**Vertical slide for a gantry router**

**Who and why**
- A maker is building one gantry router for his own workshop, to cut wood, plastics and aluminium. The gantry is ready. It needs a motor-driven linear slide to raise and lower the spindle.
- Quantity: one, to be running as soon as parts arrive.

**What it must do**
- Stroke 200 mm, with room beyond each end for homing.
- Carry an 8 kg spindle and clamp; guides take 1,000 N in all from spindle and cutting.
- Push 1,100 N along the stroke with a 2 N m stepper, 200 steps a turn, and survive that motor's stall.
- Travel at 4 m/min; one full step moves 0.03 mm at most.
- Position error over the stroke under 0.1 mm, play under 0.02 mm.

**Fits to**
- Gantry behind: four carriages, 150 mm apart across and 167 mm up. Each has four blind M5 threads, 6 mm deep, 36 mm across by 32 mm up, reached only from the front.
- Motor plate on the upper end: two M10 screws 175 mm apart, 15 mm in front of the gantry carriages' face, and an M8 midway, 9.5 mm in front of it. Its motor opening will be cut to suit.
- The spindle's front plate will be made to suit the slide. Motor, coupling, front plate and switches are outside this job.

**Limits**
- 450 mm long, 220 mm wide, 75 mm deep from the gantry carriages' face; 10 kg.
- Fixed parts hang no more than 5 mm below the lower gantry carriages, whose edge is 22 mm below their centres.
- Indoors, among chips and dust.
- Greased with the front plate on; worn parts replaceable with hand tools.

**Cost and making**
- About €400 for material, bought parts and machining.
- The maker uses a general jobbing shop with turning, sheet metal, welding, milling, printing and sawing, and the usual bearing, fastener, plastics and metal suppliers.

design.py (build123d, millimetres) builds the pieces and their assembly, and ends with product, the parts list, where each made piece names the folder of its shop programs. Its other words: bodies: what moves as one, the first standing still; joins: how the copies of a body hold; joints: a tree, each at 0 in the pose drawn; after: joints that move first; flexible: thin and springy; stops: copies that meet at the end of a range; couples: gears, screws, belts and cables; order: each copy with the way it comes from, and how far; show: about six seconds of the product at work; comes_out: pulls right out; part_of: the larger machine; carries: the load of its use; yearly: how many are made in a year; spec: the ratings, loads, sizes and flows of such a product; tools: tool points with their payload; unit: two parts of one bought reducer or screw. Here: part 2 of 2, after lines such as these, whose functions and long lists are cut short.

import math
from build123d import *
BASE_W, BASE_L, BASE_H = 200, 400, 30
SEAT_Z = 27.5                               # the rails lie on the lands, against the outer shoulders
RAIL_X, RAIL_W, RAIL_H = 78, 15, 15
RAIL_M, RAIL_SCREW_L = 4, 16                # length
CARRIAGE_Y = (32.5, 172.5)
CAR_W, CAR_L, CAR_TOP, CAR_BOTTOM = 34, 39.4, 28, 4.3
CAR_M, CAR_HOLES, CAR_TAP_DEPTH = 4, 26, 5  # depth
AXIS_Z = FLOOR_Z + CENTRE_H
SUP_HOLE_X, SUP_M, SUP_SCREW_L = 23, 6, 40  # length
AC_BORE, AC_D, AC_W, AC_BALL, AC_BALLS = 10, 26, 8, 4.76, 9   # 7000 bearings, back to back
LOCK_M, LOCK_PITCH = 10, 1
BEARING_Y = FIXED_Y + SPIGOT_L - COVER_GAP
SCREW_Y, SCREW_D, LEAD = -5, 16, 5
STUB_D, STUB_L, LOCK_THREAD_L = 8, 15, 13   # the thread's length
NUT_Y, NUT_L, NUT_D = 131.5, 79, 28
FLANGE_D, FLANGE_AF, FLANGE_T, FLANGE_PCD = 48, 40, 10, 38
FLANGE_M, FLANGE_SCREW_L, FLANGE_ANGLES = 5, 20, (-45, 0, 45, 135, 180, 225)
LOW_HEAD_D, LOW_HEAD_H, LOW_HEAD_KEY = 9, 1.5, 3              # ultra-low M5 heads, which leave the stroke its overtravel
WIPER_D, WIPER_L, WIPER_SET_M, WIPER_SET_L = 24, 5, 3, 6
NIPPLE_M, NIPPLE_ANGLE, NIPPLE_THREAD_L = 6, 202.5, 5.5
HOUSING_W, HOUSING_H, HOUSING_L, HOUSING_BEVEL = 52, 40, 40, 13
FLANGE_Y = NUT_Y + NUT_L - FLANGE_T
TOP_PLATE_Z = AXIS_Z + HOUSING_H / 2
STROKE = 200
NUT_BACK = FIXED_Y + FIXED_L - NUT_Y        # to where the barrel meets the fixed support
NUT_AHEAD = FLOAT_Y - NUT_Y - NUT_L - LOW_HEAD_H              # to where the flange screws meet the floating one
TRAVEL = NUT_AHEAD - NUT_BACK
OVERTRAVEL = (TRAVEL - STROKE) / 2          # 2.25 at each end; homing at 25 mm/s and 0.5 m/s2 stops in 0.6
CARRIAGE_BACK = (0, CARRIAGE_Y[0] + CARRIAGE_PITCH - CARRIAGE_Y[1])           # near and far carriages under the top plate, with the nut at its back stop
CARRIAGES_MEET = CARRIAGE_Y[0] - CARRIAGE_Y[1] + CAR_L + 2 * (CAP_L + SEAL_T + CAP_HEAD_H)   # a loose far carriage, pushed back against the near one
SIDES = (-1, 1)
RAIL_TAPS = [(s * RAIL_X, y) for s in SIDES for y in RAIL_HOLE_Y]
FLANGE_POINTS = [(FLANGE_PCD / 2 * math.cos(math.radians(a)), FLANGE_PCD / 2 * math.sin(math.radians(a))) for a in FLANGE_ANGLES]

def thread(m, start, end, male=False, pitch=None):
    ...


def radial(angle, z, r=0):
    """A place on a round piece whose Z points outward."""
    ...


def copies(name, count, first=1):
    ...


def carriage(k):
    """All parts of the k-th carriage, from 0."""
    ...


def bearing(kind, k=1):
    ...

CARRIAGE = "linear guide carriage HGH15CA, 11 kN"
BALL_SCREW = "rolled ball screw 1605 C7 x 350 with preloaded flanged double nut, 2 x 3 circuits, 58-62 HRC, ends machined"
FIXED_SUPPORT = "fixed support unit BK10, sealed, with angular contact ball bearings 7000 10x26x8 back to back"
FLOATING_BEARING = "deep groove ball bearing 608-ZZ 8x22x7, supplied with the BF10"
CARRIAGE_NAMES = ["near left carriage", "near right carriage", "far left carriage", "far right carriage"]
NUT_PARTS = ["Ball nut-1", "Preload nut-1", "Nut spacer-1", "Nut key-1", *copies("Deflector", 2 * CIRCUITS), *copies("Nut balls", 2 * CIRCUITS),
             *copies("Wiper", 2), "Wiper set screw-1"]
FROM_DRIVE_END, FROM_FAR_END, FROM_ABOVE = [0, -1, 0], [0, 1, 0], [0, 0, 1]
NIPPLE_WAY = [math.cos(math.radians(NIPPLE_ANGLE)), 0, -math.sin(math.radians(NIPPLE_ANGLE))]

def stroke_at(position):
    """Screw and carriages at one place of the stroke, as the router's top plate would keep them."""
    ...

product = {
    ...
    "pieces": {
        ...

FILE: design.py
        "Carriage body": {"bought": CARRIAGE, "material": "steel", "finish": "#57534d steel", "grams": 150,
                          "threads": [thread(CAR_M, (i * CAR_HOLES / 2, j * CAR_HOLES / 2, CAR_TOP), (i * CAR_HOLES / 2, j * CAR_HOLES / 2, CAR_TOP - CAR_TAP_DEPTH))
                                      for i in SIDES for j in SIDES]},
        "End cap": {"bought": CARRIAGE, "material": "acetal (POM)", "finish": "black plastic", "grams": 4},
        "End seal": {"bought": CARRIAGE, "material": "steel", "finish": "#c0202a paint", "grams": 5},
        "Seal lip": {"bought": CARRIAGE, "material": "rubber NBR", "finish": "black rubber", "grams": 0.1},
        "Seal screw": {"bought": CARRIAGE, "material": "steel", "finish": "blackened steel", "grams": 0.5},
        "Grease plug": {"bought": CARRIAGE, "material": "steel", "finish": "blackened steel", "grams": 0.3},
        "Carriage balls": {"bought": CARRIAGE, "material": "bearing steel 100Cr6", "finish": "chrome", "grams": 4},
        "Ball retainer": {"bought": CARRIAGE, "material": "acetal (POM)", "finish": "black plastic", "grams": 0.8},
        "Bottom seal": {"bought": CARRIAGE, "material": "acetal (POM)", "finish": "black plastic", "grams": 0.5},
        "Ball screw": {"bought": BALL_SCREW, "material": "steel", "finish": "chrome", "grams": 415,
                       "threads": [thread(LOCK_M, (0, 0, STUB_L), (0, 0, STUB_L + LOCK_THREAD_L), male=True, pitch=LOCK_PITCH)]},
        "Ball nut": {"bought": BALL_SCREW, "material": "steel", "finish": "steel", "grams": 166,
                     "threads": [thread(NIPPLE_M, *[radial(NIPPLE_ANGLE, NUT_L - FLANGE_T / 2, FLANGE_D / 2 - depth).position for depth in (0, NIPPLE_THREAD_L + 1)]),
                                 thread(WIPER_SET_M, *[radial(-90, NUT_L - WIPER_L / 2, across / 2).position for across in (FLANGE_AF, WIPER_D)])]},
        "Preload nut": {"bought": BALL_SCREW, "material": "steel", "finish": "steel", "grams": 72},
        "Nut spacer": {"bought": BALL_SCREW, "material": "steel", "finish": "steel", "grams": 12},
        "Nut key": {"bought": BALL_SCREW, "material": "steel", "finish": "steel", "grams": 0.8},
        "Deflector": {"bought": BALL_SCREW, "material": "PA6", "finish": "#ff5a1e plastic", "grams": 0.5},
        "Nut balls": {"bought": BALL_SCREW, "material": "bearing steel 100Cr6", "finish": "chrome", "grams": 2.2},
        "Wiper": {"bought": BALL_SCREW, "material": "PA6", "finish": "#16303f plastic", "grams": 1.5},
        "Wiper set screw": {"bought": BALL_SCREW, "material": "steel", "finish": "blackened steel", "grams": 0.3,
                            "threads": [thread(WIPER_SET_M, (0, 0, 0), (0, 0, -WIPER_SET_L), male=True)]},
        "Grease nipple": {"bought": "grease nipple DIN 71412 B M6, 45 degrees", "material": "steel", "finish": "zinc steel", "grams": 5,
                          "threads": [thread(NIPPLE_M, (0, 0, 0), (0, 0, -NIPPLE_THREAD_L), male=True)]},
        "Fixed outer ring": {"bought": FIXED_SUPPORT, "material": "bearing steel 100Cr6", "finish": "steel", "grams": 10},
        "Fixed ball cage": {"bought": FIXED_SUPPORT, "material": "bearing steel 100Cr6", "finish": "chrome", "grams": 4},
        "Fixed inner ring": {"bought": FIXED_SUPPORT, "material": "bearing steel 100Cr6", "finish": "steel", "grams": 5},
        "Floating outer ring": {"bought": FLOATING_BEARING, "material": "bearing steel 100Cr6", "finish": "steel", "grams": 7},
        "Floating ball cage": {"bought": FLOATING_BEARING, "material": "bearing steel 100Cr6", "finish": "chrome", "grams": 2},
        "Floating inner ring": {"bought": FLOATING_BEARING, "material": "bearing steel 100Cr6", "finish": "steel", "grams": 3},
        "Shaft seal": {"bought": FIXED_SUPPORT, "material": "rubber NBR", "finish": "black rubber", "grams": 1.5},
        "Circlip": {"bought": "circlip DIN 471 8x0.8", "material": "spring steel", "finish": "blackened steel", "grams": 0.2, "flexible": True},
        # With medium thread locker: rail and flange screws 2 N m; support screws class 10.9 at 14 N m,
        # so that the fixed support's two hold 3.5 kN by friction against the 2.2 kN of a stalled motor
        "Rail screw": {"bought": f"ISO4762 M{RAIL_M}x{RAIL_SCREW_L}", "finish": "zinc steel"},
        "Support screw": {"bought": f"ISO4762 M{SUP_M}x{SUP_SCREW_L}", "finish": "zinc steel"},
        "Flange screw": {"bought": f"ultra-low head socket screw M{FLANGE_M}x{FLANGE_SCREW_L}, head {LOW_HEAD_D} x {LOW_HEAD_H}", "material": "steel", "finish": "zinc steel", "grams": 3.7,
                         "threads": [thread(FLANGE_M, (0, 0, 0), (0, 0, -FLANGE_SCREW_L), male=True)]},
    },
    "bodies": {
        "base": ["Base plate-1"],
        "screw": ["Ball screw-1", *copies("Collar", 2), *copies("Fixed inner ring", 2), *copies("Fixed ball cage", 2), "Locknut-1", "Thread pad-1", "Locknut set screw-1",
                  "Floating inner ring-1", "Floating ball cage-1", "Circlip-1"],
        "nut": [*NUT_PARTS, "Grease nipple-1", "Nut housing-1", *copies("Flange screw", len(FLANGE_POINTS))],
        **{name: carriage(k) for k, name in enumerate(CARRIAGE_NAMES)},
    },
    "joins": [["Shaft seal-1", "Bearing cover-1", "press"], ["Shaft seal-2", "Fixed housing-1", "press"],
              ["Wiper-1", "Preload nut-1", "press"], ["Wiper-2", "Ball nut-1", "press"],
              ["Floating inner ring-1", "Ball screw-1", "press"], ["Circlip-1", "Ball screw-1", "snap"]],
    # A bare axis: the router's stepper clamps to the stub, and its top plate ties the carriages to the nut housing.
    # Neither is fitted, so there is no drive, brake or cable; upright, the screw would run back under the load.
    # A loose carriage slides until it meets its neighbour, and comes off at either end of its rail;
    # toward the rail's ends its range is the one that the nut's stops give it through the top plate.
    "joints": [
        {"name": "screw", "type": "hinge", "on": "base", "moves": "screw", "at": [0, BEARING_Y + AC_W, AXIS_Z], "axis": [0, -1, 0],
         "range": [NUT_BACK * 360 / LEAD, NUT_AHEAD * 360 / LEAD]},
        {"name": "nut", "type": "slide", "on": "base", "moves": "nut", "at": [0, FLANGE_Y, AXIS_Z], "axis": [0, 1, 0], "range": [NUT_BACK, NUT_AHEAD]},
        *[{"name": name, "type": "slide", "on": "base", "moves": name, "at": [SIDES[k % 2] * RAIL_X, CARRIAGE_Y[k // 2], SEAT_Z + RAIL_H], "axis": [0, 1, 0],
           "range": [CARRIAGE_BACK[0] if k < 2 else CARRIAGES_MEET, CARRIAGE_BACK[k // 2] + TRAVEL], "comes_out": True,
           **({"after": {CARRIAGE_NAMES[k + 2]: CARRIAGE_BACK[1] + TRAVEL}} if k < 2 else {})} for k, name in enumerate(CARRIAGE_NAMES)],
    ],
    "couples": [{"follows": "nut", "drive": "screw", "ratio": LEAD / 360, "between": ["Ball nut-1", "Ball screw-1"], "unit": True}],
    "stops": [{"joint": "nut", "at": NUT_BACK, "between": ["Preload nut-1", "Fixed housing-1"]},
              {"joint": "nut", "at": NUT_AHEAD, "between": ["Flange screw-2", "Floating housing-1"]},
              {"joint": "far left carriage", "at": CARRIAGES_MEET, "between": ["Seal screw-9", "Seal screw-4"]},
              {"joint": "far right carriage", "at": CARRIAGES_MEET, "between": ["Seal screw-13", "Seal screw-8"]}],
    "tools": [{"on": "Nut housing-1", "at": [0, FLANGE_Y - HOUSING_L / 2, TOP_PLATE_Z], "payload_kg": 8}],
    "order": [
        {"put": ["Base plate-1"]},
        {"put": copies("Rail", 2), "from": FROM_ABOVE, "travel": 20},
        {"put": copies("Rail screw", len(RAIL_TAPS)), "from": FROM_ABOVE, "travel": 30},
        # Each carriage is pushed from its plastic keeper straight onto the rail.
        *[{"put": carriage(k), "from": FROM_DRIVE_END, "travel": CARRIAGE_Y[k // 2] + CAR_L} for k in (2, 3, 0, 1)],
        # The BK10 comes from its maker built up and preloaded, in the order of the next two groups.
        {"group": "cover", "steps": [
            {"put": ["Bearing cover-1"]},
            {"put": ["Shaft seal-1"], "from": FROM_FAR_END, "travel": 15}]},
        {"group": "fixed support", "steps": [
            {"put": ["Fixed housing-1"]},
            {"put": ["Shaft seal-2"], "from": FROM_DRIVE_END, "travel": 30},
            {"put": bearing("Fixed", 2), "from": FROM_DRIVE_END, "travel": 25},
            {"put": bearing("Fixed", 1), "from": FROM_DRIVE_END, "travel": 20},
            {"put": ["@cover"], "from": FROM_DRIVE_END, "travel": 15},
            {"put": copies("Cover screw", 4), "from": FROM_DRIVE_END, "travel": 20},
            {"put": ["Collar-2"], "from": FROM_FAR_END, "travel": 15},
            {"put": ["Collar-1"], "from": FROM_DRIVE_END, "travel": 15}]},
        {"group": "screw unit", "steps": [
            {"put": ["Ball screw-1", *NUT_PARTS]},
            {"put": ["Grease nipple-1"], "from": NIPPLE_WAY, "travel": 15},
            {"put": ["Nut housing-1"], "from": FROM_DRIVE_END, "travel": 215},
            {"put": copies("Flange screw", len(FLANGE_POINTS)), "from": FROM_FAR_END, "travel": 30},
            {"put": ["@fixed support"], "from": FROM_DRIVE_END, "travel": 65},
            {"put": ["Locknut-1", "Thread pad-1", "Locknut set screw-1"], "from": FROM_DRIVE_END, "travel": 35},
            {"put": bearing("Floating"), "from": FROM_FAR_END, "travel": 20},
            {"put": ["Circlip-1"], "from": FROM_FAR_END, "travel": 10},
            {"put": ["Floating housing-1"], "from": FROM_FAR_END, "travel": 20}]},
        {"put": ["@screw unit"], "from": FROM_ABOVE, "travel": 50},
        # Aligning: the floor's left wall is finished with the rails' shoulders, and the supports' sides lie 30 +-0.02 from their bores.
        # Both supports are pushed against a 35 wide parallel laid along that wall, their screws tightened, and the parallel taken out.
        {"put": copies("Support screw", 4), "from": FROM_ABOVE, "travel": 50},
    ],
    "show": [{"move": stroke_at(-NUT_BACK - OVERTRAVEL), "seconds": 1}, {"move": stroke_at(STROKE), "seconds": 1.5}, {"move": stroke_at(0), "seconds": 2.5},
             {"move": {name: 0 for name in ("screw", *CARRIAGE_NAMES)}, "seconds": 1}],
    "carries": [{"on": copies("Carriage body", 4), "newtons": 1000}],
    "spec": {
        "size": [BASE_L - SCREW_Y, BASE_W, TOP_PLATE_Z],
        "grams": 8000,
        "mates": [["Carriage body-1", f"holes {CAR_HOLES}"]],
        "work": [{"drive": "screw", "by": "motor", "out": "nut", "travel": STROKE, "newtons": 1100, "rated": 2000}],
        "loads": [{"on": "Nut housing-1", "newtons": 2200, "way": way} for way in (FROM_DRIVE_END, FROM_FAR_END)],
    },
}
